**Kick-off: six-axis hollow-wrist painting robot**

Paint-line builders and contract coating shops want a robot that sprays two-component liquid paint on panels and machine frames. They order from our catalogue and add their own booth. We plan 100 a year.

**Work**
- Reach 2900 mm, with 15 kg at the tool flange.
- At least 100°/s on the first three axes and 300°/s on the last three.
- At least 280° of turn at the waist, to reach a flushing station beside the robot. The last three axes need a full turn each way.
- Two shifts a day, with no pauses for cooling.

**Installation**
- The same robot goes on a floor, a wall or a ceiling.
- At most 800 kg with its paint equipment, for the sake of booth roofs.
- Supplies: 400 V three-phase, and clean dry air at 6 bar.
- Solvent vapour is present (zone 1, IEC 60079). Nothing on the robot may ignite it. The arm must be sealed to IP65.

**Paint**
- Three colours and three hardeners, at up to 10 bar.
- Mixed paint sets hard, so keep its volume small and let it be flushed on its own.
- The rotary atomizer has a 50 mm bell. It needs twelve 4 mm tubes and one earth wire, and the tubes may not bend tighter than 20 mm radius.

**Cost and shop**
- Works cost: 60,000 euros, without the control cabinet.
- We are machine builders with our own machining and assembly. Our largest mill takes 2 m.
- Tooling for the whole robot is limited to 150,000 euros.

The designer's answer:

## What the stretched arm asks for

The worst case is the arm held level at full reach. The payload alone puts 147 N × 3.03 m = 445 N m on the shoulder (J2). With the arm's own weight I estimate 3570 N m, to be confirmed by weighing. Mass beyond the shoulder therefore matters most, and mass below it hardly counts.

## Main choices

| Question | Chosen | Rejected, and why |
|---|---|---|
| Wall mounting | A second machined face on the base's back, so the waist axis stays vertical | Foot on the wall: J1 would hold about 3570 N m, and its drive gives 1235 |
| Shoulder weight | A motor that lifts it alone | Balancer: set for the floor, it pulls the wrong way under a ceiling |
| Wrist bends | Two of 70° | Two of 90°: with the same 32.8 mm legs, the inner wall's radius is 32.8 − 22.5 = 10 mm, and the tubes need 20 |
| Wrist motors | In the elbow, with three shafts | At the wrist: 8 kg more at 1.5 m, and wiring beside the spray |
| Ignition | Air-purged arm | Flameproof housings for every motor and valve: heavier and dearer |

The 70° bends have an inner radius of 46.8 − 22.5 = 24 mm. They tilt the tool up to 140° from the forearm's line, which is enough to spray back toward the robot.

## Shoulder, waist and elbow

Reach is 1400 mm of lower arm plus 1500 mm to the wrist's first crossing. J1 to J3 each have a servo motor, a spur pair and a hollow 49:1 cycloidal reducer, whose bearings carry the joint. J1 and J3 share motor, pinion and wheel to save cost.

| Axis | Needs | Drive gives |
|---|---|---|
| J1 | Acceleration only | 2964 N m peak; reducer rated 3100 |
| J2 | 3570 N m, estimated | 43 × 139.46 × 0.88 = 5277 N m; the reducer limits it to 4900 |
| J3 | 147 × 1.625 = 239 N m of payload, plus the forearm | 9.55 × 147 × 0.88 = 1235 N m; reducer 1250 |
| J4 | 147 × 0.161 = 24 N m, plus up to 12 of J5's reaction | 1.27 × 50 × 0.88 = 56 N m |
| J5 | 147 × 0.083 = 12 N m | 1.27 × 21.5 × 0.88 = 24 N m |
| J6 | Almost nothing from a centred load | 1.27 × 17 × 0.88 = 19 N m |

Lifting at 100°/s, J2 needs 3570 × 1.745 / 0.88 = 7.1 kW of the motor's 9.

Twelve M16 bolts hold the lower arm to J2. At 110 kN each and a friction of 0.14 they carry 12 × 110 × 0.14 × 0.12 = 22 kN m, 2.5 times the 8.8 kN m peak. Hardened 40 mm washers spread that load on the aluminium.

## Getting twelve tubes through the wrist

The passage is 45 mm wide. The tubes and the earth wire form a loose 17 mm bundle, a seventh of its area. Each tube ends in a rotary fitting, so it takes no twist. Three hollow ring gears surround the passage. The first turns the first housing; the others turn sleeves and bevel gears. Printed liners and lip seals keep the tubes out of the grease.

The drives are coupled: J6's shaft follows J4 + J5 + J6. The controller must compensate, and the axes share speed when they turn the same way.

## Keeping mixed paint short

Colour changers, regulators and mixer sit on a plate beside the forearm, and the metering pumps at its root. Mixed paint fills about 2.8 m of 3 mm bore, or 20 ml, plus the mixer. Mixing beside the base would add some 2.3 m. A solvent valve at the mixer block flushes the mixed section alone. The regulators feed the pumps at 3 bar and the bypass valves lift 10 bar above that, so the 15 bar parts see 13.

## No spark in the booth

Air flushes the links at 200 Nl/min before power comes on. Pressure and flow switches on an intrinsically safe circuit prove it. The encoders need no battery, so nothing else is live before then. The atomizer runs on air, and its earth is the only wire that crosses the wrist.

Cables pass through the hollow reducers and twist along the axes: 160° over 0.47 m at J1, 135° and 162.5° over 0.34 m at J2 and J3. The worst is 480° a metre, against 500 allowed, so J3's clips must be closed within 7° of mid travel.

## Pieces and processes

At 100 a year, sand patterns suit the tooling limit better than dies.

| Pieces | Material | Process and what it asks |
|---|---|---|
| Base, turret | Cast iron | Sand casting: 1° draft, 3 mm of machining stock |
| Lower arm, elbow housing, forearm | Aluminium A356 | Cored sand casting; light beyond J2 |
| Wrist housings, applicator elbow, shoulder cover | Aluminium A356 | Sand casting, machined joints |
| Gear housings, waist flange, motor and pump plates | Aluminium 6061-T6 | Milled from stock |
| Gears, pinions | 42CrMo4 | Turned, cut, hardened |
| Hubs, collar, cable tubes | Steel C45 | Turned |
| Rear plate; arm and elbow covers | S235; aluminium 5052 | Laser-cut flat sheet |
| Flat gaskets | NBR | Laser-cut, no die |
| Bend liners | PA12 | Powder-printed, no mould |
| Mixer block | Stainless 304 | Milled, straight drillings |

The lower arm is 1400 + 230 + 137 = 1767 mm long, so it fits the mill in one piece. In steel, the same walls would weigh 2.9 times as much.

Motors, reducers, bearings, seals, pumps, paint valves and the atomizer's turbine and bell are bought.

## Building and servicing it

1. Anchor the base; fit the J1 reducer, then the turret on its waist flange.
2. Fit the J2 drive, then the lower arm.
3. Build the elbow on the bench and bolt it on.
4. Fit the wrist drives: the 10:1 gearbox on J4, the 5:1 ones on J5 and J6. Hang the forearm on two long dowels and turn each shaft until its key enters.
5. Build and shim the wrist on the bench and mount it.
6. Fit the pumps and pilot valves, pull in the harness and close the covers. Then add the paint plate, conduit and atomizer.

Covers at shoulder, arm and elbow open the drives and cables. Each gear room has a grease inlet and an outlet.

## Check against the brief

| Target | Verdict |
|---|---|
| Reach 2900 mm | Met: 1400 + 1500 |
| 15 kg at the flange | To be tested: J2's drive covers it on estimated weights. For J3 the forearm's moment has still to be added to the payload's 239 N m; at 100°/s its 2 kW motor lastingly lifts 2 × 0.88 / 1.745 = 1.0 kN m. Overhanging loads need their own check |
| 100°/s, J1 to J3 | To be tested under load; the gearing allows 120 |
| 300°/s, J4 to J6 | Met, also with all three turning the same way: J4's motor then turns at 300 / 6 × 50 = 2500 rpm, J5's at 600 / 6 × 21.5 = 2150 and J6's at 900 / 6 × 17 = 2550, against about 3000 rated. With a 10:1 gearbox like J4's, J6's motor would need 5100 rpm. The 5:1 gearboxes on J5 and J6 cost half the torque, which leaves 24 and 19 N m |
| Waist 280°; wrist a full turn each way | Met as drawn: 320°; ±540°. J1's stronger stops may take at most 40° of the 320°, to be checked with the stopping distance |
| Two shifts without pauses | Not shown yet; a limit in the controller spares only J2's reducer. At full acceleration, endless full-speed strokes from level to upright with the arm stretched and loaded would take about 5430 N m effective, against 4900. A pause near 0.9 s a cycle would cure it, but the brief allows none, so the controller accelerates J2 more gently until the effective torque is below 4900. That can be reached, as the arm's weight alone takes 3570 at most. The longer strokes are to be timed. Before release, the motors' heat in the closed arm has to be worked out, and J2's effective torque compared with its motor too: at 100°/s, 9 kW give 9 × 0.88 / 1.745 = 4.5 kN m |
| Floor, wall, ceiling | To be tested under load: six 22 mm holes in each of two faces. A wall needs a window behind the connector plate |
| 800 kg | Budget 665 kg, estimate 687; to be weighed. That is 113 under the limit but 22 over our budget: lighten the castings or correct the budget |
| 400 V; 6 bar air | 400 V met by the chosen motors. Air pressure and flow to be tested: the pilot valves are rated 8 bar |
| Zone 1, IP65 | To be tested and certified. On a floor or ceiling the connector plate stands in the booth; its plugs aren't specified for zone 1 and need a purged cover, which isn't in the model yet |
| Six paints, 10 bar | Number met: three colour and three hardener valves. Pressure to be tested: changers, regulators, pumps, mixer and the atomizer's paint valves are rated 15 bar, and the paint hoses are ordered for the same |
| Small, separately flushed mixed volume | Met: 20 ml plus mixer |
| Tubes at 20 mm radius | Met in the wrist: 24 mm. The free loops outside it are to be tested |
| Works cost, tooling | Not costed; parts and patterns have to be priced against both limits. Shared J1/J3 drives, sand patterns, laser-cut sheet and printed liners serve them |

Other trade-offs:
- Gear play in the wrist alone gives J6 0.12/51 + 2 × 0.10/40 = 0.0074 rad, or 1.3 mm at the bell, when its load reverses.
- The paint conduit bends to roughly 100 mm radius over J3's travel, so it is a wearing part. Whether it and its paint hoses bear that radius in motion has to be checked with their makers' data; if not, the arch must be widened.
- The buffers catch what is left of an overrun after braking, not the arm at full speed. J2 and J3 therefore have a safety-rated limit in the cabinet: it reads the safety-rated encoders of their motors, and must cut the drives and drop the brakes early enough for the arm to stop short of the buffers. The stopping distances are to be tested, and may cost some travel.
- Missed on J1: its stops must hold the loaded, stretched arm at full speed, and they don't. If braking fails, the arm can break past them and hit someone. Before release, the arm's energy, the buffer stroke that takes it and the load on post and lug have to be worked out. The model doesn't have these stronger stops yet.

design.py (build123d, millimetres) builds the pieces and their assembly, and ends with product, the parts list, where each made piece names the folder of its shop programs. Its other words: bodies: what moves as one, the first standing still; joins: how the copies of a body hold; joints: a tree, each at 0 in the pose drawn; couples: gears, screws, belts and cables; order: each copy with the way it comes from, and how far; show: about six seconds of the product at work; stands: false if it is held, hung or bolted down; mounted: what a wall, door or bench holds; yearly: how many are made in a year; spec: the ratings, loads, sizes and flows of such a product; drives: what moves each axis; tools: tool points with their payload; harnesses: wires and cables with their ends, holds and runs, cut to length. Part 1 of 5:

FILE: design.py
"""Six-axis hollow-wrist painting robot, 15 kg, 2900 mm reach, with two-component paint equipment."""

import math
from functools import cache
from typing import NamedTuple

from build123d import *


# ---------------------------------------------------------------- axes
SHOULDER_Z = 750
ARM_LENGTH = 1400
FOREARM_LENGTH = 1500  # J3 to the crossing of J4 and J5
WRIST_ANGLE = 70  # between neighbouring wrist axes
WRIST_OFFSET = 102  # J6 beside J4 with the wrist straight
WRIST_SPAN = WRIST_OFFSET / math.sin(math.radians(WRIST_ANGLE))
FLANGE_AT = 88  # tool face beyond the crossing of J5 and J6
PAYLOAD_KG = 15
POSE = {"J1": 21, "J2": -24.5, "J3": -39.5, "J4": 0, "J5": 25, "J6": 0}
TRAVEL = {"J1": (-160, 160), "J2": (-135, 135), "J3": (-75, 250), "J4": (-540, 540), "J5": (-540, 540), "J6": (-540, 540)}

BASE = Rot(0, 0, -POSE["J1"])
TURRET = Location()
SHOULDER = Pos(0, 0, SHOULDER_Z) * Rot(90, 0, 0)  # z along J2, toward the lower arm
ARM = SHOULDER * Rot(0, 0, 90 - POSE["J2"])  # x along the lower arm
ELBOW = ARM * Pos(ARM_LENGTH, 0, 0) * Rot(0, 0, POSE["J3"] - 90)  # x along the forearm, y up, z along J3
FOREARM = ELBOW * Rot(0, 90, 0)  # z along J4, y up, x away from the lower arm
WRIST_BASE = FOREARM * Pos(0, 0, FOREARM_LENGTH)
WRIST_4 = WRIST_BASE * Rot(0, 0, POSE["J4"] - 90)  # x toward the inside of the first bend
BEND = Rot(0, WRIST_ANGLE, 0)
AXIS_5 = WRIST_4 * BEND
WRIST_5 = AXIS_5 * Pos(0, 0, WRIST_SPAN) * Rot(0, 0, 180 + POSE["J5"])  # x toward the inside of the second bend
AXIS_6 = WRIST_5 * BEND
WRIST_6 = AXIS_6 * Rot(0, 0, 180 + POSE["J6"])
FLIP = Rot(180, 0, 0)

DRAFT = 1  # sand castings
STOCK = 3  # machining stock on castings
EDGE_BREAK = 0.5  # round the outer face of covers and plates
GASKET_SHEET, GASKET = 1.5, 1.2  # as cut, and as squeezed by its cover
TIGHT, SLIDING = 0.005, 0.008  # on the radius: one ring of a ball bearing is pressed (k5, M6), the other slides (g5, H6); crossed rollers slide and are clamped
NIP = 0.2  # gap behind a flange that clamps a bearing ring, so that its screws load the ring
PILOT_PLAY, MOTOR_PLAY = 0.16, 0.08  # on the diameter of a reducer's seat, and of a motor's, pump's or gear housing's
CUT, KEEP = Mode.SUBTRACT, Mode.INTERSECT
PITCH = {3: 0.5, 4: 0.7, 5: 0.8, 6: 1, 8: 1.25, 10: 1.5, 12: 1.75, 16: 2}
CLEARANCE = {3: 3.4, 4: 4.5, 5: 5.5, 6: 6.6, 8: 9, 10: 11, 12: 13.5, 16: 17.5}
COUNTERBORE = {3: 6, 4: 7.5, 5: 9.5, 6: 11, 8: 14.5, 10: 17.5, 12: 20, 16: 26}


# ---------------------------------------------------------------- sketches and features
def sin(angle):
    return math.sin(math.radians(angle))


def cos(angle):
    return math.cos(math.radians(angle))


def tan(angle):
    return math.tan(math.radians(angle))


def polar(r, angle):
    return r * cos(angle), r * sin(angle)


def circle_of(count, d, start=0):
    return [polar(d / 2, start + 360 * k / count) for k in range(count)]


def grid(xs, ys):
    return [(x, y) for x in xs for y in ys]


def facing(origin, way, x=None):
    """The place at origin whose z looks along way."""
    return Plane(origin, x_dir=x, z_dir=way).location


def outline(*corners):
    """A face through corners (u, v); a third number rounds the corner, or chamfers it if negative."""
    points, ends = [Vector(*c[:2]) for c in corners], []
    for k, (p, corner) in enumerate(zip(points, corners)):
        size = corner[2] if len(corner) > 2 else 0
        back, on = (points[k - 1] - p).normalized(), (points[(k + 1) % len(points)] - p).normalized()
        half = back.get_angle(on) / 2
        leg = size / tan(half) if size > 0 else -size
        crest = p + (back + on).normalized() * (size / sin(half) - size) if size > 0 else None
        ends.append((p + back * leg, crest, p + on * leg))
    edges = []
    for (start, crest, end), following in zip(ends, ends[1:] + ends[:1]):
        if start != end:
            edges.append(Edge.make_line(start, end) if crest is None else Edge.make_three_point_arc(start, crest, end))
        if end != following[0]:
            edges.append(Edge.make_line(end, following[0]))
    return Face(Wire(edges))


def panel(u0, u1, v0, v1, r=0):
    return outline((u0, v0, r), (u1, v0, r), (u1, v1, r), (u0, v1, r))


def disc(d, at=(0, 0)):
    return Pos(*at) * Face(Wire.make_circle(d / 2))


def tapered_slot(r0, r1, length):
    """Two circles, at the origin and at length along x, with their tangents."""
    turn = math.degrees(math.acos((r0 - r1) / length))
    far = Vector(length, 0)
    a, b, c, d = Vector(polar(r0, turn)), Vector(polar(r0, -turn)), far + polar(r1, -turn), far + polar(r1, turn)
    return Face(Wire([Edge.make_three_point_arc(a, (-r0, 0), b), Edge.make_line(b, c),
                      Edge.make_three_point_arc(c, (length + r1, 0), d), Edge.make_line(d, a)]))


def sector(r0, r1, a0, a1):
    mid = (a0 + a1) / 2
    return Face(Wire([Edge.make_three_point_arc(polar(r1, a0), polar(r1, mid), polar(r1, a1)), Edge.make_line(polar(r1, a1), polar(r0, a1)),
                      Edge.make_three_point_arc(polar(r0, a1), polar(r0, mid), polar(r0, a0)), Edge.make_line(polar(r0, a0), polar(r1, a0))]))


def slab(sketch, z0, z1, mode=Mode.ADD, draft=0, on=Location()):
    """Extrudes a sketch from z0 to z1 of the place `on`; draft narrows it on the way."""
    way = Plane(on).z_dir * math.copysign(1, z1 - z0)
    faces = [f if f.normal_at().dot(way) > 0 else -f for f in (on * Pos(0, 0, z0) * sketch).faces()]
    return extrude(faces, amount=abs(z1 - z0), taper=draft, mode=mode)


def parted(sketch, z0, parting, z1, mode=Mode.ADD, on=Location()):
    """Extrudes a sketch both ways from a mould's parting, with draft."""
    with BuildPart() as both:
        slab(sketch, parting, z0, draft=DRAFT, on=on)
        slab(sketch, parting, z1, draft=DRAFT, on=on)
    add(both.part, mode=mode)


def turned(section, mode=Mode.ADD, on=Location()):
    """Revolves a half section (radius, z) about z."""
    return revolve(on * (Plane.XZ * section), Axis(on.position, Plane(on).z_dir), mode=mode)


class Pocket(NamedTuple):
    """A machined face, seat or window: all that stands on `shape`, from the plane z = 0 of `floor` up to `height`."""
    name: str
    floor: Location
    shape: Face
    height: float


def machined(pockets):
    for pocket in pockets:
        slab(pocket.shape, 0, pocket.height, CUT, on=pocket.floor)


class Bore(NamedTuple):
    """A hole from `mouth` down its -z, with a thread, counterbore (d, depth), countersink, reamed fit or flat floor."""
    mouth: Location
    d: float
    depth: float
    thread: float = 0
    through: bool = False
    counterbore: tuple = ()
    countersink: float = 0
    reamed: bool = False
    pitch: float = 0
    flat: bool = False


def drilled(holes):
    tools = []
    for hole in holes:
        r, top = hole.d / 2, [(hole.d / 2, 0.5)]
        if hole.counterbore:
            top = [(hole.counterbore[0] / 2, 0.5), (hole.counterbore[0] / 2, -hole.counterbore[1]), (r, -hole.counterbore[1])]
        if hole.countersink:
            top = [(hole.countersink / 2 + 0.5, 0.5), (r, r - hole.countersink / 2)]
        if hole.through:
            bottom = [(r, -hole.depth - 0.5), (0, -hole.depth - 0.5)]
        else:
            core = round(hole.d - (hole.pitch or PITCH[hole.d]), 1) / 2 if hole.thread else r
            bottom = [(r, -hole.thread), (core, -hole.thread)] * bool(hole.thread) + [(core, -hole.depth), (0, -hole.depth - core * tan(31) * (not hole.flat))]
        tools.append(hole.mouth * Solid.revolve(Plane.XZ * outline((0, 0.5), *top, *bottom), 360, Axis.Z))
    add(tools, mode=CUT)


def passage(d, *points):
    """Drilled holes from point to point."""
    for a, b in zip(points, points[1:]):
        along = Vector(b) - Vector(a)
        slab(disc(d), -d / 4, along.length + d / 4, CUT, on=facing(a, along))


def cored_casting(skin, core, pockets, holes):
    with BuildPart() as casting:
        add(skin)
        add(core, mode=CUT)
        machined(pockets)
        drilled(holes)
    return casting.part


class Screws(NamedTuple):
    """A set of screws at `points` of the joint face `face`, whose z looks toward the heads."""
    face: Location
    points: list
    m: int
    length: int
    grip: float
    head: str = "ISO4762"

    def places(self, height, piece=Location()):
        return [piece.inverse() * self.face * Pos(x, y, height) for x, y in self.points]

    def seats(self, *carriers):
        return [carrier * place for carrier in carriers for place in self.places(self.grip)]

    def clear(self, piece=Location(), sunk=0):
        """The holes in the piece under the heads; piece is where that one lies."""
        return [Bore(place, CLEARANCE[self.m], self.grip + sunk, through=True, counterbore=(COUNTERBORE[self.m], sunk) if sunk else (),
                     countersink=2.24 * self.m * (self.head == "ISO10642")) for place in self.places(self.grip + sunk, piece)]

    def tapped(self, piece=Location(), through=0):
        """The threads in the other piece; through is its thickness, if they pass it."""
        thread = math.ceil(self.length - self.grip + 2 * PITCH[self.m])
        return [Bore(place, self.m, through or math.ceil(thread + 2 * PITCH[self.m]), through or thread, bool(through)) for place in self.places(0, piece)]


class Dowels(NamedTuple):
    """Dowels at `points` of the joint face `face`, half their length in each piece."""
    face: Location
    points: list
    d: int
    length: int

    def seats(self, *carriers):
        return [carrier * self.face * Pos(x, y, -self.length / 2) for carrier in carriers for x, y in self.points]

    def holes(self, piece=Location(), above=False, through=0):
        """The reamed holes in the piece below the face, or above it; through is its thickness, if they pass it."""
        mouths = [piece.inverse() * self.face * Pos(x, y) * Rot(180 * above, 0, 0) for x, y in self.points]
        return [Bore(mouth, self.d, through or self.length / 2 + 1.5, through=bool(through), reamed=True) for mouth in mouths]


def radial(r, z, *angles):
    return [facing((*polar(r, a), z), (cos(a), sin(a), 0)) for a in angles]


def zero_hole(r, z, angle):
    """One of two holes, on either side of a wrist joint, that take a setting gauge when the axis stands at zero."""
    return Bore(*radial(r, z, angle), 3, 3)


def beyond_bend(hole):
    return hole._replace(mouth=BEND * hole.mouth)


def pipe_bend(r, bend_r, angle, back, ahead, mode=Mode.ADD):
    """A round bar along z that bends toward x, from `back` before the crossing of its axes to `ahead` beyond it."""
    leg, section = bend_r * tan(angle / 2), Rot(0, 0, 180) * disc(2 * r)
    with BuildPart() as bar:
        slab(section, -back, -leg)
        revolve(Pos(0, 0, -leg) * section, Axis((bend_r, 0, -leg), (0, 1, 0)), angle)
        slab(section, leg, ahead, on=Rot(0, angle, 0))
        for end in (FLIP * Pos(0, 0, back), Rot(0, angle, 0) * Pos(0, 0, ahead)):  # draft from the plane of the bend
            slab(outline((0, 0), (r + 1, -1.3), (r + 1, 1), (-r - 1, 1), (-r - 1, -1.3)), -r - 1, r + 1, CUT, on=end * Plane.YZ.location)
    add(bar.part, mode=mode)


# ---------------------------------------------------------------- skins: the castings as they leave the sand, and their cores
ALONG_X = Plane.YZ.location  # sketches in y and z
ALONG_Y = Plane.XZ.location  # sketches in x and z, extruded toward -y

BASE_R, BASE_FLARE, BASE_WALL = 226, 4.5, 11
BASE_BACK, BACK_HALF, BACK_HEIGHT, BACK_THICK = 450, 312, 505, 29
DECK_Z, DECK_THICK, DECK_CLEAR_R = 312, 36, 276
FOOT_RELIEF, FOOT_TOP, FOOT_FRONT, FOOT_BLEND = 8, 36, 205, 8
FOOT_EDGE = [(-BASE_BACK - STOCK, BACK_HALF, 4), (-130, 294, 400), (140, 258, 60), (FOOT_FRONT, 214, 8), (FOOT_FRONT, 60)]
RING_D, J1_BODY_D = 436, 370
HATCH = (-170, 170, 70, 250)  # opening in the wall face


def base_plan(inset):
    return Rot(0, 0, 180) * tapered_slot(BASE_R - inset, BASE_R - inset + 700 * sin(BASE_FLARE), 700)


@cache
def base_skin():
    with BuildPart() as skin:
        slab(base_plan(0), FOOT_RELIEF, BACK_HEIGHT, draft=DRAFT)
        slab(outline((-440, 0), (240, 0), (240, DECK_Z - 3), (-132, DECK_Z - 3), (-440, 486)), -300, 300, KEEP, on=ALONG_Y)
        turned(outline((0, DECK_Z - 3), (DECK_CLEAR_R, DECK_Z - 3, 6), (DECK_CLEAR_R + 6, BACK_HEIGHT), (0, BACK_HEIGHT)), CUT)
        foot = outline(*[(x, -y, *r) for x, y, *r in FOOT_EDGE], *FOOT_EDGE[::-1])
        slab(foot, FOOT_RELIEF, FOOT_TOP, draft=DRAFT)
        slab(panel(-BASE_BACK - 11, BACK_THICK - BASE_BACK, -BACK_HALF - 1, BACK_HALF + 1), FOOT_RELIEF, BACK_HEIGHT, draft=DRAFT)
        for x0, x1, y0 in ((-BASE_BACK, -360, 235), (-185, -85, 225), (125, 215, 160)):  # three pads a side
            for side in (1, -1):
                slab(foot & panel(x0, x1, side * y0, side * 330), FOOT_RELIEF, -STOCK, draft=2)
        slab(panel(-BASE_BACK - 20, -BASE_BACK - STOCK, -330, 330), -STOCK, BACK_HEIGHT, CUT)  # a core forms the wall face
        slab(disc(RING_D + 2) + panel(-264, -190, -70, 70, 4), DECK_Z - 4, DECK_Z + STOCK, draft=2)
        fillet(skin.edges().filter_by_position(Axis.Z, FOOT_TOP - 0.1, FOOT_TOP + 0.1).filter_by(lambda edge: edge.is_interior), FOOT_BLEND)
    return skin.part


TURRET_R, TURRET_NEAR, TURRET_FAR, TURRET_WALL = 240, 178, 242, 10
TURRET_FLOOR, NECK_Z, NECK_D, NECK_BORE = 448, 408, 428, 360
J2_SEAT, J2_BODY_D, J2_BOLT_CIRCLE, J2_FLANGE_D = 185, 356, 386, 412  # the reducer and its seat
SLANT, SLANT_Y, SLANT_Z, RIM_THICK = 55, 240, 580, 20
OPENING = facing((0, SLANT_Y, SLANT_Z), (0, sin(SLANT), cos(SLANT)), (-1, 0, 0))  # y up the slanted rim
TURRET_PADS = [(-155, 75, 722), (-152, 170, 508)]  # from y, to y, height
TURRET_PAD_X, TURRET_PAD_WIDE = 245, 42
LIFT_BOSS = (195, -108, 921)
J2_STOP_R = (236, 272)
NECK_BAND_R = 219
NECK_FLATS = [(-104, 218), (-77, 215.5)]  # direction and distance of the two zeroing flats


@cache
def turret_skin():
    with BuildPart() as skin:
        crown = SHOULDER_Z + TURRET_R + 20
        parted(outline((-TURRET_NEAR, TURRET_FLOOR, 8), (TURRET_FAR, TURRET_FLOOR, 24), (TURRET_FAR, crown), (-TURRET_NEAR, crown)), -250, 0, 250, on=ALONG_X)
        slab(disc(2 * TURRET_R) + panel(-TURRET_R, TURRET_R, -350, 0), -300, 300, KEEP, on=SHOULDER)
        slab(outline((-260, STOCK - 1), (0, STOCK + 4), (260, STOCK - 1), (260, 400), (-260, 400)), -600, 100, CUT, on=OPENING * ALONG_Y)
        with BuildPart():  # reducer seat and stop pad, in one plane
            slab(disc(456) + outline((-228, 0), (-228, -150), (-170, -272), (0, -275), (170, -272), (228, -150), (228, 0)), 165, 200, on=SHOULDER)
            parted(panel(-J2_SEAT - STOCK - 2.6, 0, 400, crown), -250, 0, 250, KEEP, on=ALONG_X)
        with BuildPart():
            slab(disc(NECK_D) + sector(200, NECK_BAND_R, -110, -66), NECK_Z - 20, TURRET_FLOOR + 30)
            parted(panel(-250, 250, NECK_Z - STOCK - 2.6, TURRET_FLOOR + 19), -250, 0, 250, KEEP, on=ALONG_X)
        parted(panel(-30, 30, NECK_Z + 4, TURRET_FLOOR + 12, 6), 190, 200, TURRET_R - 2, on=ALONG_X)  # J1 stop lug
        for y0, y1, z in TURRET_PADS:
            r = TURRET_PAD_WIDE / 2
            slab(Pos(y0 + r, z) * tapered_slot(r, r, y1 - y0 - 2 * r), TURRET_R - 1, TURRET_PAD_X, draft=3, on=ALONG_X)
        x, y, z = LIFT_BOSS
        with BuildPart():
            slab(Pos(-x, y) * tapered_slot(24, 24, 2 * x), z - 100, z + 20)
            parted(panel(y - 26, y + 26, z - 110, z + x * tan(DRAFT)), -250, 0, 250, KEEP, on=ALONG_X)
    return skin.part


COVER_FLANGE_THICK, COVER_SEAT_STOCK, COVER_WALL, COVER_PARTING = 8, 1.5, 6, -1
COVER_CROWN = [(0, 106), (210, 158), (500, 50)]
COVER_CREASES = [(221, 21, 34), (213, 285, 45), (182, 362, 45), (110, 448, 45), (40, 478, 45)]  # corners of its faceted wall


def cover_plan(inset):
    """The outline of the shoulder cover, drawn in by inset."""
    half = [(237 - inset, 5 + inset, 50 - inset), (237 - inset, 325 - 0.35 * inset, 330 - inset), (100 - 0.48 * inset, 497 - inset, 200 - inset)]
    return outline(*half, *[(-x, y, r) for x, y, r in half[::-1]])


def dome_plan(inset):
    plan = outline(*COVER_CREASES, *[(-x, y, r) for x, y, r in COVER_CREASES[::-1]])
    return Face(plan.outer_wire().offset_2d(-inset)) if inset else plan


def cover_dome(wall):
    with BuildPart() as dome:
        slab(dome_plan(wall), -STOCK, 170, draft=2)
        with BuildSketch(Plane.YZ):
            with BuildLine():
                crown = ThreePointArc(*[(y, z - wall) for y, z in COVER_CROWN])
                Polyline(crown @ 1, (COVER_CROWN[-1][0], -20), (0, -20), crown @ 0)
            make_face()
        extrude(amount=260, both=True, mode=KEEP)
        fillet(max(dome.faces().filter_by(GeomType.CYLINDER), key=lambda f: f.area).edges(), 26 - wall)
    return dome.part


@cache
def shoulder_cover_skin():
    with BuildPart() as skin:
        add(cover_dome(0))
        parted(cover_plan(0), -STOCK, COVER_PARTING, COVER_FLANGE_THICK + COVER_SEAT_STOCK)
    return skin.part


@cache
def shoulder_cover_core():
    with BuildPart() as core:
        add(cover_dome(COVER_WALL))
        slab(dome_plan(COVER_WALL), -STOCK, -40, draft=4)
    return core.part


SHOULDER_R, ELBOW_R = 230, 137
ARM_BACK, ARM_RIM, ARM_COVER_THICK, ARM_WALL, ARM_DECK = 245, 353, 6, 12, 9
ARM_PARTING = ARM_RIM + 1
SKIRT_END, SKIRT_BORE = 189, 420
J2_OUTPUT, J2_OUTPUT_D = 235, 290
J3_OUTPUT, J3_OUTPUT_D, HUB_END = 190, 190, 184
ARM_TAPER = math.degrees(math.asin((SHOULDER_R - ELBOW_R) / ARM_LENGTH))
ARM_PADS = grid((1, -1), (390, 995))  # edge, and place along it
CONDUIT_PADS = [(1, 140), (1, 1190)]  # for the conduit's clip and its guide
ARM_LUG = (26, 15)  # length and thickness of the clamping lug on each pad, milled off
ARM_PAD_HIGH = 3
J2_LUG_HALF, J3_LUG_HALF, J3_LUG_R = 18, 15, 190


def arm_plan(inset):
    return tapered_slot(SHOULDER_R - inset, ELBOW_R - inset, ARM_LENGTH)


def arm_edge(side, along):
    """A place on the rear (1) or front (-1) edge of the lower arm: z looks outward, y toward the cover."""
    return Rot(0, 0, -side * ARM_TAPER) * facing((along, side * SHOULDER_R, 0), (0, side, 0), (-side, 0, 0))


@cache
def lower_arm_skin():
    with BuildPart() as skin:
        parted(arm_plan(0), ARM_BACK, ARM_PARTING, ARM_RIM + STOCK)
        slab(disc(2 * SHOULDER_R - 6) + panel(0, J2_STOP_R[1] - 2, -J2_LUG_HALF, J2_LUG_HALF), ARM_BACK, SKIRT_END - STOCK, draft=DRAFT)
        slab(Pos(ARM_LENGTH, 0) * (disc(2 * ELBOW_R - 6) + panel(-J3_LUG_R, 0, -J3_LUG_HALF - STOCK, J3_LUG_HALF + STOCK)), ARM_BACK, HUB_END - STOCK, draft=DRAFT)
        for side, along in ARM_PADS + CONDUIT_PADS:
            pad = panel(along - 17, along + 17, side * (SHOULDER_R - 8), side * (SHOULDER_R + ARM_PAD_HIGH + STOCK))
            parted(Rot(0, 0, -side * ARM_TAPER) * pad, ARM_BACK + 4, ARM_PARTING, ARM_RIM + STOCK)
        for side, along in ARM_PADS:
            lug = panel(along - 16, along + 16, side * SHOULDER_R, side * (SHOULDER_R + ARM_PAD_HIGH + ARM_LUG[0]))
            parted(Rot(0, 0, -side * ARM_TAPER) * lug, ARM_RIM + STOCK - ARM_LUG[1], ARM_PARTING, ARM_RIM + STOCK)
        turned(outline((0, SKIRT_END - STOCK), (SKIRT_BORE / 2 + 2, SKIRT_END - STOCK), (SKIRT_BORE / 2, ARM_BACK, 5), (162, ARM_BACK, 5), (161, J2_OUTPUT - 6), (0, J2_OUTPUT - 6)), CUT)
    return skin.part


ELBOW_REAR, ELBOW_FRONT, ELBOW_HALF, NOSE_HALF, SLOPE_START = 260, 278, 186, 134, 141
ELBOW_NEAR, ELBOW_FAR, ELBOW_PARTING, ELBOW_WALL = 150, -172, -15, 9
BOSS_D, BOSS_END, J3_SEAT, J3_FLANGE_D, J3_BODY_D = 336, 180, 150, 266, 220
STOP_PAD = outline(polar(140, -48), (*polar(223, -18), 36), (*polar(244, 7), 170), (*polar(233, 33), 28), polar(140, 38))
TOP_PAD = ELBOW_HALF + 3
BRACKET_X, BRACKET_THICK, CONDUIT_Z, CONDUIT_Y, CONDUIT_D = 80, 24, 36, 252, 65
SLOPE_ANGLE = math.degrees(math.atan2(ELBOW_HALF - NOSE_HALF, ELBOW_FRONT - SLOPE_START))
SLOPE = Pos(SLOPE_START, ELBOW_HALF) * Rot(0, 0, -SLOPE_ANGLE)  # x down the upper slope


def elbow_plan(inset, front):
    nose = NOSE_HALF - (front - ELBOW_FRONT) * tan(SLOPE_ANGLE) - inset / cos(SLOPE_ANGLE)
    half = [(front, nose, 7), (SLOPE_START - inset * tan(SLOPE_ANGLE / 2), ELBOW_HALF - inset, 30), (inset - ELBOW_REAR, ELBOW_HALF - inset, 56 - inset)]
    return outline(*half, *[(x, -y, r) for x, y, r in half[::-1]])


@cache
def elbow_skin():
    with BuildPart() as skin:
        parted(elbow_plan(0, ELBOW_FRONT + 2 * STOCK), ELBOW_FAR - STOCK, ELBOW_PARTING, ELBOW_NEAR)
        fillet(skin.faces().sort_by(Axis.Z)[-1].edges(), 2.5)
        slab(disc(BOSS_D) + STOP_PAD, ELBOW_NEAR - 1, BOSS_END + STOCK, draft=3)
        parted(panel(BRACKET_X - 20, BRACKET_X + 20, ELBOW_HALF - 8, TOP_PAD + STOCK + 1), CONDUIT_Z - 72, ELBOW_PARTING, CONDUIT_Z + 72)
        parted(panel(-150, -114, ELBOW_HALF - 8, TOP_PAD + STOCK + 1), -60, ELBOW_PARTING, 70)
        parted(SLOPE * panel(10, 132, -8, 3 + STOCK + 1), -48, ELBOW_PARTING, 124)
    return skin.part


ROOT_Z, ROOT_THICK, ROOT_X, ROOT_HALF = 290, 18, (-24, 126), 132
TUBE_X, TUBE_PARTING, TUBE_WALL = (-2, 98), 48, 7
TUBE_TOP, TUBE_BOTTOM = (130, 98), (-110, -95)  # at the root and at the wrist
END_Z, END_THICK = 1336, 14
CAST_END = END_Z + 5
CASE_R, CASE_LUG = 100, 116
CHANNEL_START, CHANNEL_R = 1060, 29
PLATE_X = -28  # the process plate's seat
PLATE_RIBS = (545, 780, 1030)
TOP_PADS = (535, 1030)
PAD_ENDS = (12, 76)


def tube_top(z):
    return TUBE_TOP[0] + (TUBE_TOP[1] - TUBE_TOP[0]) * (z - ROOT_Z) / (END_Z - ROOT_Z)


def tube_bottom(z):
    return TUBE_BOTTOM[0] + (TUBE_BOTTOM[1] - TUBE_BOTTOM[0]) * (z - ROOT_Z) / (END_Z - ROOT_Z)


def tube_section(z, inset=0):
    x0, x1, top, bottom = TUBE_X[0] + inset, TUBE_X[1] - inset, tube_top(z) - inset, tube_bottom(z) + inset
    return Pos(0, 0, z) * outline((x1, top - 1.2, 26 - inset), (TUBE_PARTING, top), (x0, top - 1.2, 14 - inset),
                                  (x0, bottom + 1.2, 14 - inset), (TUBE_PARTING, bottom), (x1, bottom + 1.2, 26 - inset))


def case_plan():
    half = [(CASE_LUG, 40, 30), (CASE_LUG - 16, CASE_R + 0.2, 28), (TUBE_PARTING, CASE_R + 1.2), (-CASE_R, CASE_R - 1.8, CASE_R - 1)]
    return outline(*half, *[(x, -y, *r) for x, y, *r in half[::-1]])


@cache
def forearm_skin():
    with BuildPart() as skin:
        loft([tube_section(ROOT_Z), tube_section(END_Z)], ruled=True)
        turned(outline((0, CHANNEL_START), (CHANNEL_R, CHANNEL_START, 20), (CHANNEL_R, END_Z), (0, END_Z)), CUT, Pos(TUBE_X[0] - 1, 0))
        parted(panel(-ROOT_HALF - 1, ROOT_HALF + 1, ROOT_Z - STOCK - 1, ROOT_Z + ROOT_THICK + 2), ROOT_X[0], TUBE_PARTING, ROOT_X[1], on=ALONG_X)
        with BuildPart():
            parted(panel(-120, 120, END_Z - END_THICK - 3, CAST_END + 2), -110, TUBE_PARTING, 120, on=ALONG_X)
            slab(case_plan(), END_Z - 30, CAST_END, KEEP)  # a core forms the end face
        slab(panel(-30, 30, END_Z - END_THICK - 1, CAST_END), CASE_LUG - 1, ROOT_X[1], draft=DRAFT, on=ALONG_X)  # tooling foot, milled off
        for z in PLATE_RIBS:
            slab(panel(tube_bottom(z) + 14, tube_top(z) - 14, z - 8, z + 8, 4), TUBE_X[0] + 6, PLATE_X - STOCK, draft=2, on=ALONG_X)
        for z in TOP_PADS:
            parted(panel(tube_top(z) - 5, tube_top(z) + 5, z - 17, z + 17), PAD_ENDS[0], TUBE_PARTING, PAD_ENDS[1], on=ALONG_X)
        z = TOP_PADS[-1]
        parted(panel(tube_bottom(z) - 5, tube_bottom(z) + 5, z - 17, z + 17), PAD_ENDS[0], TUBE_PARTING, PAD_ENDS[1], on=ALONG_X)
    return skin.part


FIRST_R, FIRST_BEND, FIRST_BACK, FIRST_END = 72, 74, 60, 66
SECOND_R, SECOND_BEND, SECOND_END = 57.5, 59, 68
SPRAY_R, SPRAY_BEND, SPRAY_ANGLE, SPRAY_AT, SPRAY_END = 50, 58, 60, 330, 46
SPRAY = WRIST_6 * Pos(0, 0, SPRAY_AT)
ATOMIZER = SPRAY * Rot(0, SPRAY_ANGLE, 0) * Pos(0, 0, SPRAY_END)


# ---------------------------------------------------------------- gears
class Gear(NamedTuple):
    module: float
    teeth: int
    z0: float
    z1: float
    thinned: float = 0.1  # its share of the backlash

    @property
    def r(self):
        return self.module * self.teeth / 2

    @property
    def tip(self):
        return self.r + self.module


PRESSURE_ANGLE = 20
# The wrist's spur meshes have 0.12 of backlash, which takes 0.16 of centre error, bearing play and run-out after hardening.
# Its bevel meshes are shimmed to 0.1, which takes 0.17 of axial shift.
SPUR_THINNED, BEVEL_THINNED = 0.06, 0.05


def half_tooth(module, teeth, thinned, r):
    """Half the angle that an involute tooth fills at radius r."""
    pitch_r = module * teeth / 2
    roll = math.acos(min(pitch_r * cos(PRESSURE_ANGLE) / r, 1))
    return math.degrees((math.pi * module / 2 - thinned) / (2 * pitch_r) + tan(PRESSURE_ANGLE) - math.radians(PRESSURE_ANGLE) - math.tan(roll) + roll)


def cut_teeth(gear):
    """One tooth is centred on x."""
    root, out = gear.r - 1.25 * gear.module, gear.tip + 0.4
    foot = max(root, gear.r * cos(PRESSURE_ANGLE))
    radii = (foot, (foot + gear.r) / 2, gear.r, (gear.r + out) / 2, out) if foot > root else (foot, gear.r, out)  # two arcs for a pinion's tighter involute
    left, right = [[polar(r, side * (180 / gear.teeth - half_tooth(gear.module, gear.teeth, gear.thinned, r))) for r in (root, *radii)] for side in (1, -1)]
    edges = [Edge.make_three_point_arc(*flank[k:k + 3]) for flank, k in grid((left, right), range(1, len(radii), 2))]
    edges += [Edge.make_line(left[-1], right[-1]), Edge.make_line(right[0], left[0])]
    if foot > root:
        edges += [Edge.make_line(*left[:2]), Edge.make_line(*right[:2])]
    gap = Solid.extrude(Pos(0, 0, gear.z0) * Face(Wire(edges)), (0, 0, gear.z1 - gear.z0))
    add([Rot(0, 0, 360 * (k + 0.5) / gear.teeth) * gap for k in range(gear.teeth)], mode=CUT)


def meshed(wheel_place, wheel, pinion, direction):
    """Where a pinion stands that meshes with the wheel, in that direction of the wheel's own frame."""
    return wheel_place * Rot(0, 0, direction) * Pos(wheel.r + pinion.r, 0) * Rot(0, 0, 180 + (direction * wheel.teeth + 180) / pinion.teeth)


BEVEL_MODULE, BEVEL_FACE, BEVEL_CONE = 2, 8, (180 - WRIST_ANGLE) / 2  # straight stub teeth
BEVEL_ADDENDUM, BEVEL_DEDENDUM = 0.8 * BEVEL_MODULE, 1.05 * BEVEL_MODULE
BIG_BEVEL, SMALL_BEVEL = 60, 40


def bevel_point(teeth, height, inward=0):
    """Radius and distance from the apex, `height` above the pitch cone at the heel, carried `inward` toward the apex."""
    r = BEVEL_MODULE * teeth / 2
    share = 1 - inward * sin(BEVEL_CONE) / r
    return (r + height * cos(BEVEL_CONE)) * share, (r / tan(BEVEL_CONE) - height * sin(BEVEL_CONE)) * share


def bevel_flank(teeth, height, side, inward=0):
    """A point on a flank of the tooth gap that is centred on x."""
    virtual = teeth / cos(BEVEL_CONE)
    half_gap = 180 / teeth - half_tooth(BEVEL_MODULE, virtual, BEVEL_THINNED, BEVEL_MODULE * virtual / 2 + height) / cos(BEVEL_CONE)
    r, z = bevel_point(teeth, height, inward)
    return Vector(*polar(r, side * half_gap), z)


def bevel_web(teeth):
    return round(bevel_point(teeth, -BEVEL_DEDENDUM, BEVEL_FACE)[1] + 0.3, 1)


def bevel_rim(teeth, back):
    """The blank's corners from its web over toe and heel to its back face."""
    toe, heel = [tuple(round(v, 2) for v in bevel_point(teeth, BEVEL_ADDENDUM, inward)) for inward in (BEVEL_FACE, 0)]
    return [(toe[0] - 2, bevel_web(teeth)), toe, heel, (heel[0], back, -0.5)]


def cut_bevel_teeth(teeth):
    ends = []
    for inward in (-5, BEVEL_FACE + 1):
        left, right = [[bevel_flank(teeth, h, side, inward) for h in (-BEVEL_DEDENDUM, 0, BEVEL_ADDENDUM + 0.3)] for side in (1, -1)]
        ends.append(Wire([Edge.make_three_point_arc(*left), Edge.make_line(left[2], right[2]), Edge.make_three_point_arc(*right[::-1]), Edge.make_line(right[0], left[0])]))
    gap = Solid.make_loft(ends, ruled=True)
    add([Rot(0, 0, 360 * k / teeth) * gap for k in range(teeth)], mode=CUT)


# ---------------------------------------------------------------- standard parts
CAP_HEAD = {3: (5.5, 2.5), 4: (7, 3), 5: (8.5, 4), 6: (10, 5), 8: (13, 6), 10: (16, 8), 12: (18, 10), 16: (24, 14)}  # across, key
KEYS = {14: (5, 9, 9.3), 22: (6, 13.5, 13.8), 35: (10, 20.5, 20.8)}  # DIN 6885: width, top of the key, floor of the keyway
LOCK_WASHER = 1.2  # thickness of DIN 127 B5
DOG_D, DOG_LENGTH = 5.5, 4  # point of ISO 4028 M8
BUFFER_D, BUFFER_STUD, LONG_BUFFER, SHORT_BUFFER = 30, 8, 25, 15
SHIM = 0.5
HEAVY_WASHERS, HEAVY_WASHER = {12: 30, 16: 40}, 6  # DIN 7349: outside diameters, thickness
GREASE_PORT = 10  # M10 x 1


@cache
def make_screw(head, m, length):
    across, key = CAP_HEAD[m]
    shank = [(0, -length), (m / 2, -length, -0.4)]
    with BuildPart() as screw:
        if head == "ISO4762":
            turned(outline(*shank, (m / 2, 0), (across / 2, 0), (across / 2, m, -m / 10), (0, m)))
        elif head == "ISO10642":
            turned(outline(*shank, (m / 2, -0.62 * m), (1.12 * m, 0), (0, 0)))
        elif head == "ISO4028":
            turned(outline((0, -length), (DOG_D / 2, -length, -0.4), (DOG_D / 2, DOG_LENGTH - length), (m / 2, DOG_LENGTH - length, -0.4), (m / 2, 0), (0, 0)))
        else:
            turned(outline(*shank, (m / 2, 0), (0, 0)))
        top = m * (head == "ISO4762")
        key = {"ISO4762": key, "ISO10642": round(0.63 * m)}.get(head, m / 2)
        slab(outline(*circle_of(6, key / cos(30))), top - 0.55 * m, top, CUT)
    return screw.part


def revolved(*corners):
    with BuildPart() as part:
        turned(outline(*corners))
    return part.part


def make_pin(d, length):
    return revolved((0, 0), (d / 2, 0, -0.4), (d / 2, length, -0.4), (0, length))


def make_diamond_pin(d, length):
    """The head (g6) bears only on two lands, which look along y; the shank (p6) is pressed in."""
    land, head, shank = d / 6, (d - 0.01) / 2, (d + 0.02) / 2
    with BuildPart() as pin:
        turned(outline((0, 0), (head, 0, -0.4), (head, length / 2), (shank, length / 2), (shank, length, -0.4), (0, length)))
        for side in (1, -1):
            slab(outline((side * land, -d / 2), (side * d, -d / 2), (side * d, d / 2), (side * land, d / 2), (side * 0.4 * d, 0)), 0, length / 2, CUT)
    return pin.part


def make_spring_pin(d, length):
    """As closed by its hole, 0.06 tight."""
    with BuildPart() as pin:
        turned(outline((0.3 * d, 0), (d / 2 + 0.03, 0, -0.6), (d / 2 + 0.03, length, -0.6), (0.3 * d, length)))
        slab(panel(0, d, -0.2, 0.2), 0, length, CUT)
    return pin.part


def make_lock_washer():
    return revolved((2.55, 0), (4.6, 0), (4.6, LOCK_WASHER), (2.55, LOCK_WASHER))


def make_heavy_washer(m):
    bore, r = (m + 1) / 2, HEAVY_WASHERS[m] / 2
    return revolved((bore, 0), (r, 0), (r, HEAVY_WASHER), (bore, HEAVY_WASHER))


class FaceSeal(NamedTuple):
    """An O-ring, and the recess in which a flat face squeezes it by a quarter."""
    bore: float
    cord: float
    recess: float
    depth: float


SMALL_FACE_SEAL, FACE_SEAL = FaceSeal(5, 1, 7.6, 0.75), FaceSeal(6, 1.5, 10, 1.15)


def make_o_ring(bore, cord):
    with BuildPart() as ring:
        Torus((bore + cord) / 2, cord / 2)
    return ring.part


class Bearing(NamedTuple):
    name: str
    bore: float
    outside: float
    width: float


def race(bearing):
    """The pitch radius, and the half height of the row of balls or rollers, which is drawn as one ridge."""
    return (bearing.bore + bearing.outside) / 4, (bearing.outside - bearing.bore) / 8, bearing.width / 2


def make_outer_ring(bearing):
    p, h, mid = race(bearing)
    r = bearing.outside / 2
    return revolved((p + 0.25, 0), (r, 0, -0.3), (r, 2 * mid, -0.3), (p + 0.25, 2 * mid), (p + 0.25, mid + h - 0.2), (p + h + 0.05, mid), (p + 0.25, mid - h + 0.2))


def make_inner_ring(bearing):
    p, h, mid = race(bearing)
    r = bearing.bore / 2
    return revolved((r, 0, -0.3), (p - 0.25, 0), (p - 0.25, mid - h - 0.25), (p + h, mid), (p - 0.25, mid + h + 0.25), (p - 0.25, 2 * mid), (r, 2 * mid, -0.3))


def lip_seal(lip, seat, width):
    """Its lip runs on one radius and its case is pressed onto or into the other; it is open toward +z."""
    step, back = (seat - lip) / 10, 0.275 * width
    return revolved((lip + 2 * step, 0), (seat, 0, -0.3), (seat, width, -0.3), (seat - 2.5 * step, width), (seat - 2.5 * step, back), (lip + 3 * step, back),
                    (lip + 3 * step, width - 0.5), (lip + 1.8 * step, width - 0.5), (lip, 0.72 * width))


def make_lip_seal(d, outside, width):
    return lip_seal(d / 2, outside / 2, width)


def make_shim(bore, outside):
    return revolved((bore / 2 + 0.05, 0), (outside / 2, 0), (outside / 2, SHIM), (bore / 2 + 0.05, SHIM))


def make_stop_buffer(length):
    """A polyurethane block on a steel disc with a stud."""
    r, stud = BUFFER_D / 2, BUFFER_STUD / 2
    return revolved((0, -BUFFER_STUD), (stud, -BUFFER_STUD, -0.6), (stud, 0), (r, 0), (r, length, 3), (0, length))


def buffer_holes(seats):
    return [Bore(seat, BUFFER_STUD, 14, 11) for seat in seats]


def hexagon(across):
    return outline(*circle_of(6, across / cos(30)))


def keyed(d, top):
    return disc(d) + panel(0, top, -KEYS[d][0] / 2, KEYS[d][0] / 2)


def make_grease_plug():
    with BuildPart() as plug:
        turned(outline((0, -8), (5, -8, -0.6), (5, 0), (7, 0), (7, 3, -0.4), (0, 3)))
        slab(hexagon(5), -2, 3, CUT)
    return plug.part


def make_sunk_plug():
    with BuildPart() as plug:
        turned(outline((0, -8.5), (GREASE_PORT / 2, -8.5, -0.6), (GREASE_PORT / 2, -0.5), (0, -0.5)))
        slab(hexagon(5), -4.5, 0, CUT)
    return plug.part


def grease_port(mouth, wall):
    return Bore(mouth, GREASE_PORT, wall, wall, True, pitch=1)


def clip_loop(d):
    """The middle of a P-clip's loop, from its screw; the bundle runs along y."""
    return Pos(-d / 2 - 10, 0, d / 2 + 2.5)


def make_p_clip(d, wide=16, holes=((0, 0),)):
    x, _, z = clip_loop(d).position
    with BuildPart() as clip:
        slab(disc(d + 5, (x, z)) + panel(x, 8, 0, 2) - disc(d, (x, z)), -wide / 2, wide / 2, on=ALONG_Y)
        slab(Sketch([disc(6.4, p) for p in holes]), 0, 2, CUT)
    return clip.part


def make_push_in_fitting(m, tube):
    with BuildPart() as fitting:
        turned(outline((1.25, -4), (m / 2, -4, -0.4), (m / 2, 0), (4.9, 0), (4.9, 16, -0.6), (tube / 2 + 0.1, 16), (tube / 2 + 0.1, 3), (1.25, 3)))
        slab(hexagon(10) - disc(9), 0, 4)
    return fitting.part


# ---------------------------------------------------------------- servo motors
class Motor(NamedTuple):
    """Flange face at z = 0, shaft toward -z; the sockets look along x."""
    name: str
    square: float
    flange: float
    pcd: float
    m: int
    pilot: float
    shaft: float
    shaft_length: float
    stack: float
    brake: float
    encoder: float
    torque: float
    amps: float
    grams: tuple  # stator, rotor, brake, encoder
    socket: float = 26  # across a round power socket

    def screws(self, length):
        return Screws(Location(), circle_of(4, self.pcd, 45), self.m, length, self.flange)

    def power_socket(self):
        return facing((self.square / 2 + (16 if self.square > 60 else 8), 0, self.stack - self.socket / 2 - 7), (1, 0, 0), (0, 0, 1))

    def encoder_socket(self):
        return facing((0.4 * self.square + 12, 0, self.stack + self.brake + self.encoder / 2), (1, 0, 0), (0, 0, 1))


# Rated torque holds to rated speed, and rated power from there to top speed.
# J2 has no balancer, since the robot also hangs from a wall or ceiling: its motor alone lifts the stretched arm at full speed.
BIG_MOTOR = Motor("AC servo motor 400 V 9 kW, 180 flange, 43 N m at 2000 rpm, 3000 rpm at most, 24 V brake 50 N m, safety-rated batteryless multi-turn absolute encoder", 180, 20, 200, 12, 114.3, 35, 65, 200, 48, 32, 43, 22.7, (17600, 7100, 4300, 500), 42)
MID_MOTOR = Motor("AC servo motor 400 V 2 kW, 130 flange, 9.55 N m at 2000 rpm, 3000 rpm at most, 24 V brake, safety-rated batteryless multi-turn absolute encoder", 130, 12, 145, 8, 110, 22, 55, 120, 38, 30, 9.55, 5.9, (5800, 2100, 1700, 400))
SMALL_MOTOR = Motor("AC servo motor 400 V 400 W, 60 flange, 1.27 N m, 24 V brake, batteryless multi-turn absolute encoder", 60, 7, 70, 5, 50, 14, 30, 82, 36, 24, 1.27, 1.5, (850, 330, 420, 100))


def make_motor_stator(motor):
    half = motor.square / 2
    with BuildPart() as stator:
        slab(outline(*[(x, y, -half / 5) for x, y in circle_of(4, motor.square / cos(45), 45)]), 0, motor.flange)
        slab(outline(*circle_of(8, (motor.square - 1) / cos(22.5), 22.5)), motor.flange, motor.stack)
        slab(disc(motor.pilot), -3, 0)
        slab(disc(motor.socket) if motor.square > 60 else panel(-9, 9, -7, 7), half - 2 - motor.power_socket().position.X, 0, on=motor.power_socket())
        slab(disc(half + 1), 16, motor.stack - 12, CUT)
        slab(disc(motor.shaft + 0.1), -3, motor.stack, CUT)
        drilled(motor.screws(0).clear())
    return stator.part


def make_motor_rotor(motor):
    with BuildPart() as rotor:
        slab(disc(motor.shaft), -motor.shaft_length, motor.stack + motor.brake + 8)
        slab(keyed(motor.shaft, KEYS[motor.shaft][1]), 2 - motor.shaft_length, -0.3 * motor.shaft_length)
        slab(disc(motor.square / 2), 16.5, motor.stack - 12.5)  # magnets
        slab(disc(0.65 * motor.square), motor.stack + 4, motor.stack + 10)  # brake disc
        slab(disc(0.45 * motor.square), motor.stack + motor.brake + 5, motor.stack + motor.brake + 8)  # code disc
    return rotor.part


def make_motor_brake(motor):
    r, z = 0.48 * motor.square, motor.stack
    return revolved((0.34 * motor.square, z), (r, z), (r, z + motor.brake, -2), (motor.shaft / 2 + 1, z + motor.brake), (motor.shaft / 2 + 1, z + 10.3), (0.34 * motor.square, z + 10.3))


def make_motor_encoder(motor):
    r, z = 0.4 * motor.square, motor.stack + motor.brake
    with BuildPart() as encoder:
        turned(outline((r - 4, z), (r, z), (r, z + motor.encoder, 3), (0, z + motor.encoder), (0, z + 10), (r - 4, z + 10)))
        slab(disc(15) if motor.square > 60 else panel(-7, 7, -5, 5), -15, 0, on=motor.encoder_socket())
    return encoder.part


# ---------------------------------------------------------------- J1 to J3: hollow cycloidal reducers behind a spur pair
class Stage(NamedTuple):
    """The spur pair on a reducer's drive face, z = 0; the motor lies along x."""
    motor: Motor
    wheel: Gear
    pinion: Gear
    o_ring: float

    @property
    def centres(self):
        return self.wheel.r + self.pinion.r

    @property
    def ratio(self):
        return self.wheel.teeth / self.pinion.teeth

    @property
    def pilot(self):
        return 2 * self.wheel.tip + 7

    @property
    def roof(self):
        return self.wheel.z1 + 13

    @property
    def seat(self):
        return self.motor.shaft_length + 7

    @property
    def motor_place(self):
        return Pos(self.centres, 0, self.seat)

    @property
    def pinion_place(self):
        return meshed(Location(), self.wheel, self.pinion, 0)

LIGHT = Stage(MID_MOTOR, Gear(2, 78, 8, 26), Gear(2, 26, 7, 27), 170)
HEAVY = Stage(BIG_MOTOR, Gear(2.5, 74, 8, 32), Gear(2.5, 26, 7, 33), 210)
CYCLOID_RATIO, MAIN_EFFICIENCY = 49, 0.88
J2_RATED, J2_PEAK = 4900, 8800  # N m; the amplifier keeps to the reducer's rating, and to the peak for which the hub is bolted
LONG_REDUCER, SHORT_REDUCER, REDUCER_SPIGOT = 135, 100, 5
INPUT_D, INPUT_END, TUBE_D, TUBE_BORE, TUBE_SEAT = 100, 10, 60, 52, 62
J1_OUTPUT, J1_OUTPUT_D, J2_MOTOR_ANGLE = DECK_Z + 72, 350, 24

J1_DRIVE = Pos(0, 0, J1_OUTPUT) * Rot(0, 0, 165)
J1_CASE = BASE * Pos(0, 0, J1_OUTPUT)
J2_DRIVE = SHOULDER * Pos(0, 0, J2_OUTPUT - LONG_REDUCER) * Rot(0, 0, -J2_MOTOR_ANGLE) * FLIP
J3_DRIVE = ELBOW * Pos(0, 0, J3_OUTPUT - SHORT_REDUCER) * Rot(0, 0, 180) * FLIP
J1_MOTOR = J1_DRIVE * LIGHT.motor_place * Rot(0, 0, -90)
J2_MOTOR = J2_DRIVE * HEAVY.motor_place * Rot(0, 0, 270 - J2_MOTOR_ANGLE)
J3_MOTOR = J3_DRIVE * LIGHT.motor_place * Rot(0, 0, 90)
MAIN_DRIVES = [J1_DRIVE, J2_DRIVE, J3_DRIVE]

RING_BOLTS = Screws(BASE * Pos(0, 0, DECK_Z), circle_of(16, 410, 11.25), 12, 60, 40)
WAIST_BOLTS = Screws(J1_DRIVE, circle_of(12, 280)[1:], 12, 50, 30)
TURRET_BOLTS = Screws(Pos(0, 0, NECK_Z) * FLIP, circle_of(16, 394, 11.25), 12, 35, 15)
J2_CASE_BOLTS = Screws(SHOULDER * Pos(0, 0, J2_SEAT), circle_of(20, J2_BOLT_CIRCLE, 9), 12, 45, 26)
J3_CASE_BOLTS = Screws(ELBOW * Pos(0, 0, J3_SEAT), circle_of(16, 244, 11.25), 8, 35, 19)
# The hub bolts, class 12.9, are drawn to 110 and 60 kN. Their washers put 110 MPa on the casting, and friction holds 2.5 times the peak torque.
J2_HUB, J3_HUB = 30, 40
J2_OUTPUT_BOLTS = Screws(ARM * Pos(0, 0, J2_OUTPUT), circle_of(12, 240, 15), 16, 60, J2_HUB + HEAVY_WASHER)
J3_OUTPUT_BOLTS = Screws(ARM * Pos(ARM_LENGTH, 0, J3_OUTPUT), circle_of(12, 140, 15), 12, 65, J3_HUB + HEAVY_WASHER)
# The pilot centres each hub, and one diamond pin, relieved toward the axis, keeps its zero.
J2_HUB_DOWELS, J3_HUB_DOWELS = Dowels(J2_OUTPUT_BOLTS.face, [(120, 0)], 10, 24), Dowels(J3_OUTPUT_BOLTS.face, [(70, 0)], 10, 24)
J2_HOUSING_SCREWS = Screws(J2_DRIVE, [polar(125, s * a) for s, a in grid((1, -1), (72, 115, 158))], 8, 40, 25)
J3_HOUSING_SCREWS = Screws(J3_DRIVE, [polar(99, s * a) for s, a in grid((1, -1), (55, 110, 157))], 8, 35, 20)
WHEEL_SCREWS = Screws(Pos(0, 0, INPUT_END), circle_of(6, 83), 6, 16, 8)
# Grease goes in at the gear housing and leaves at the reducer's far end. That plug is taken out first, so the lip seals see no pressure.
PLUG_AT, OUTLET_R, J1_CASE_FLOOR = (-55, 0), 56, 22
J1_OUTLET = Pos(-110, 0, -LONG_REDUCER) * FLIP
J2_OUTLET, J3_OUTLET = [bolts.face * Pos(0, OUTLET_R) for bolts in (J2_OUTPUT_BOLTS, J3_OUTPUT_BOLTS)]

WAIST_BUNDLE, ARM_BUNDLE = 27, 22
BRACKET_HIGH, BRACKET_SHEET, BRACKET_WIDE, CLIP_SPACER = 160, 6, 36, 25
BRACKET_SCREWS = Screws(Location(), [(-9, 32), (9, 32)], 6, 16, BRACKET_SHEET)
BRACKET_CLIP = facing((0, 0, BRACKET_HIGH - 15), (0, -1, 0), (1, 0, 0))


def beside_axis(bundle, turn=0):
    """Where a cable bracket stands so that its clip holds the bundle on the z axis."""
    x, y, _ = (BRACKET_CLIP * Pos(0, 0, CLIP_SPACER) * clip_loop(bundle)).position
    return Rot(0, 0, turn) * Pos(-x, -y)


CABLE_BRACKETS = [J1_CASE * Pos(0, 0, -LONG_REDUCER) * FLIP * beside_axis(WAIST_BUNDLE), Pos(0, 0, J1_OUTPUT + LIGHT.seat) * beside_axis(WAIST_BUNDLE),
                  J3_DRIVE * Pos(0, 0, LIGHT.roof) * beside_axis(ARM_BUNDLE, 15), J2_DRIVE * Pos(0, 0, HEAVY.roof) * beside_axis(ARM_BUNDLE, 180 - J2_MOTOR_ANGLE)]


def bearing_rows(r, z0, z1, ridge):
    """Corners along a diameter from z0 to z1 that take two rows of balls, drawn as ridges."""
    way = math.copysign(ridge, z1 - z0)
    return [(r, z0), (r, z0 + way), (r + ridge, z0 + 2 * way), (r, z0 + 3 * way), (r, z1 - 3 * way), (r + ridge, z1 - 2 * way), (r, z1 - way), (r, z1)]


def seal_end(length):
    """The far end of a reducer round its lip seal."""
    return [(40, -length), (40, 8.5 - length), (32, 8.5 - length), (32, 13 - length), (INPUT_D / 2 + 0.1, 13 - length)]


def drive_face(stage, spigot=0):
    r, p = stage.o_ring / 2, stage.pilot / 2
    ring = [(p - 8, 0), (p - 8, spigot), (p, spigot, -0.8), (p, 0)] if spigot else []
    return [(INPUT_D / 2 + 0.1, 0), *ring, (r - 0.5, 0), (r - 0.5, -2.4), (r + 3.5, -2.4), (r + 3.5, 0)]


J1_CASE_HOLES = BRACKET_SCREWS.tapped(CABLE_BRACKETS[0].inverse() * J1_CASE) + [grease_port(J1_OUTLET, J1_CASE_FLOOR)]
J1_OUTPUT_HOLES = WAIST_BOLTS.tapped(J1_DRIVE)
J2_CASE_HOLES, J3_CASE_HOLES = J2_HOUSING_SCREWS.tapped(J2_DRIVE), J3_HOUSING_SCREWS.tapped(J3_DRIVE)
J2_OUTPUT_HOLES = J2_OUTPUT_BOLTS.tapped(J2_DRIVE) + J2_HUB_DOWELS.holes(J2_DRIVE) + [grease_port(J2_DRIVE.inverse() * J2_OUTLET, 11)]
J3_OUTPUT_HOLES = J3_OUTPUT_BOLTS.tapped(J3_DRIVE) + J3_HUB_DOWELS.holes(J3_DRIVE) + [grease_port(J3_DRIVE.inverse() * J3_OUTLET, 11)]


def make_j1_reducer_case():
    seat = DECK_Z - J1_OUTPUT
    with BuildPart() as case:
        turned(outline(*bearing_rows(J1_OUTPUT_D / 2 + 0.1, -113, -6, 6), (RING_D / 2, -6, -1), (RING_D / 2, seat), (J1_BODY_D / 2, seat),
                       (J1_BODY_D / 2, -LONG_REDUCER, -1), *seal_end(LONG_REDUCER), (INPUT_D / 2 + 0.1, -113)))
        slab(Sketch([Rot(0, 0, 22.5 * k + 11.25) * panel(190, 240, -21, 21, 8) for k in range(16)]), seat + RING_BOLTS.grip, 0, CUT)
        drilled(RING_BOLTS.clear(J1_CASE) + J1_CASE_HOLES)
    return case.part


def make_j1_reducer_output():
    with BuildPart() as output:
        turned(outline(*drive_face(LIGHT), (J1_OUTPUT_D / 2, 0, -1), *bearing_rows(J1_OUTPUT_D / 2, -6, -113, 6)[1:-1], (J1_OUTPUT_D / 2, -112), (INPUT_D / 2 + 0.1, -112)))
        drilled(J1_OUTPUT_HOLES)
    return output.part


def reducer_case(stage, length, seat, body_d, flange_d, flange, output_d, holes):
    with BuildPart() as case:
        turned(outline(*drive_face(stage, REDUCER_SPIGOT), (body_d / 2, 0, -1), (body_d / 2, -seat), (flange_d / 2, -seat), (flange_d / 2, -seat - flange, -1),
                       *bearing_rows(output_d / 2 + 0.1, -seat - flange, -25, 6), (INPUT_D / 2 + 0.1, -25)))
        drilled(holes)
    return case.part


def reducer_output(length, case_length, carrier_d, output_d, holes):
    step = [(carrier_d / 2, -case_length), (output_d / 2, -case_length)] if carrier_d > output_d else []
    with BuildPart() as output:
        turned(outline((INPUT_D / 2 + 0.1, -26), (carrier_d / 2, -26), *bearing_rows(carrier_d / 2, -25, -case_length, 6)[1:-1], *step, (output_d / 2, -length, -1), *seal_end(length)))
        drilled(holes)
        passage(5, *[(holes[-1].mouth * Pos(0, 0, -depth)).position for depth in (10, length - 26)])  # from the grease outlet to the gear room
    return output.part


J2_DEPTH, J3_DEPTH = LONG_REDUCER - J2_OUTPUT + J2_SEAT, SHORT_REDUCER - J3_OUTPUT + J3_SEAT
J2_CARRIER_D = J2_BODY_D - 40


def make_j2_reducer_case():
    return reducer_case(HEAVY, LONG_REDUCER, J2_DEPTH, J2_BODY_D, J2_FLANGE_D, J2_CASE_BOLTS.grip, J2_CARRIER_D, J2_CASE_BOLTS.clear(J2_DRIVE) + J2_CASE_HOLES)


def make_j2_reducer_output():
    return reducer_output(LONG_REDUCER, J2_DEPTH + J2_CASE_BOLTS.grip, J2_CARRIER_D, J2_OUTPUT_D, J2_OUTPUT_HOLES)


def make_j3_reducer_case():
    return reducer_case(LIGHT, SHORT_REDUCER, J3_DEPTH, J3_BODY_D, J3_FLANGE_D, J3_CASE_BOLTS.grip, J3_OUTPUT_D, J3_CASE_BOLTS.clear(J3_DRIVE) + J3_CASE_HOLES)


def make_j3_reducer_output():
    return reducer_output(SHORT_REDUCER, J3_DEPTH + J3_CASE_BOLTS.grip, J3_OUTPUT_D, J3_OUTPUT_D, J3_OUTPUT_HOLES)


def make_reducer_input(length):
    with BuildPart() as shaft:
        turned(outline((32, INPUT_END), (INPUT_D / 2, INPUT_END, -0.6), (INPUT_D / 2, 13.2 - length), (32, 13.2 - length)))
        drilled(WHEEL_SCREWS.tapped())
    return shaft.part


def input_wheel_section(stage):
    gear, web = stage.wheel, INPUT_END + WHEEL_SCREWS.grip
    return outline((33, INPUT_END), (INPUT_D / 2, INPUT_END), (INPUT_D / 2, gear.z0, -0.5), (gear.tip, gear.z0), (gear.tip, gear.z1),
                   (gear.r - 12, gear.z1), (gear.r - 12, web, 2), (33, web, -0.5))


def make_input_wheel(stage):
    with BuildPart() as wheel:
        turned(input_wheel_section(stage))
        drilled(WHEEL_SCREWS.clear())
        cut_teeth(stage.wheel)
    return wheel.part


PINION_HUB = 16


def motor_pinion_section(stage):
    gear, bore, hub = stage.pinion, stage.motor.shaft / 2, stage.pinion.r - 4
    return outline((bore, gear.z0, -0.5), (gear.tip, gear.z0), (gear.tip, gear.z1), (hub, gear.z1, 0.8), (hub, gear.z1 + PINION_HUB, -0.5), (bore, gear.z1 + PINION_HUB, -0.5))


def pinion_set_screw(stage, r):
    """It bears on the shaft, across from the key."""
    return facing((-r, 0, stage.pinion.z1 + PINION_HUB / 2), (-1, 0, 0))


def motor_pinion_holes(stage):
    wall = stage.pinion.r - 4 - stage.motor.shaft / 2 + 0.5
    return [Bore(pinion_set_screw(stage, stage.pinion.r - 4), 6, wall, wall, True)]


def make_motor_pinion(stage):
    with BuildPart() as pinion:
        turned(motor_pinion_section(stage))
        slab(keyed(stage.motor.shaft, KEYS[stage.motor.shaft][2]), 0, 60, CUT)
        drilled(motor_pinion_holes(stage))
        cut_teeth(stage.pinion)
    return pinion.part


def cable_tube_section(length):
    """Its collar is pressed into the gear housing, 0.1 tight."""
    return outline((TUBE_BORE / 2, 0, -0.5), (34, 0, -0.5), (34, -3), (TUBE_SEAT / 2 + 0.05, -3), (TUBE_SEAT / 2 + 0.05, -11), (TUBE_D / 2, -14),
                   (TUBE_D / 2, 3 - length), (TUBE_D / 2 - 1, -length), (TUBE_BORE / 2, -length, -0.5))


LONG_TUBE, SHORT_TUBE = HEAVY.roof + LONG_REDUCER + 4, LIGHT.roof + SHORT_REDUCER + 4


def make_cable_tube(length):
    with BuildPart() as tube:
        turned(cable_tube_section(length))
    return tube.part


CABLE_BUSH_SECTION = outline((23.5, 3, 3), (29.5, 3, 1), (29.5, 0), (TUBE_BORE / 2 + 0.08, 0), (TUBE_BORE / 2 + 0.08, -28, -0.6), (23.5, -28, 1.5))


def make_cable_bush():
    """It keeps the harness off the mouth of a cable tube."""
    return turned_piece(CABLE_BUSH_SECTION)


def gear_housing_pockets(stage, tube_top):
    motor = Pos(stage.centres, 0)
    return [Pocket("wheel room", Pos(0, 0, stage.wheel.z1 + 3) * FLIP, disc(2 * stage.wheel.tip + 5), 50),
            Pocket("motor pilot", motor * Pos(0, 0, stage.seat - 5), disc(stage.motor.pilot + MOTOR_PLAY), 5),
            Pocket("pinion room", motor * Pos(0, 0, 4), disc(2 * stage.pinion.tip + 6), stage.seat - 9),
            Pocket("tube collar", Pos(0, 0, tube_top - 3), disc(69), stage.seat - tube_top + 3),
            Pocket("tube seat", Pos(0, 0, stage.wheel.z1 + 2), disc(TUBE_SEAT), tube_top - stage.wheel.z1 - 5)]
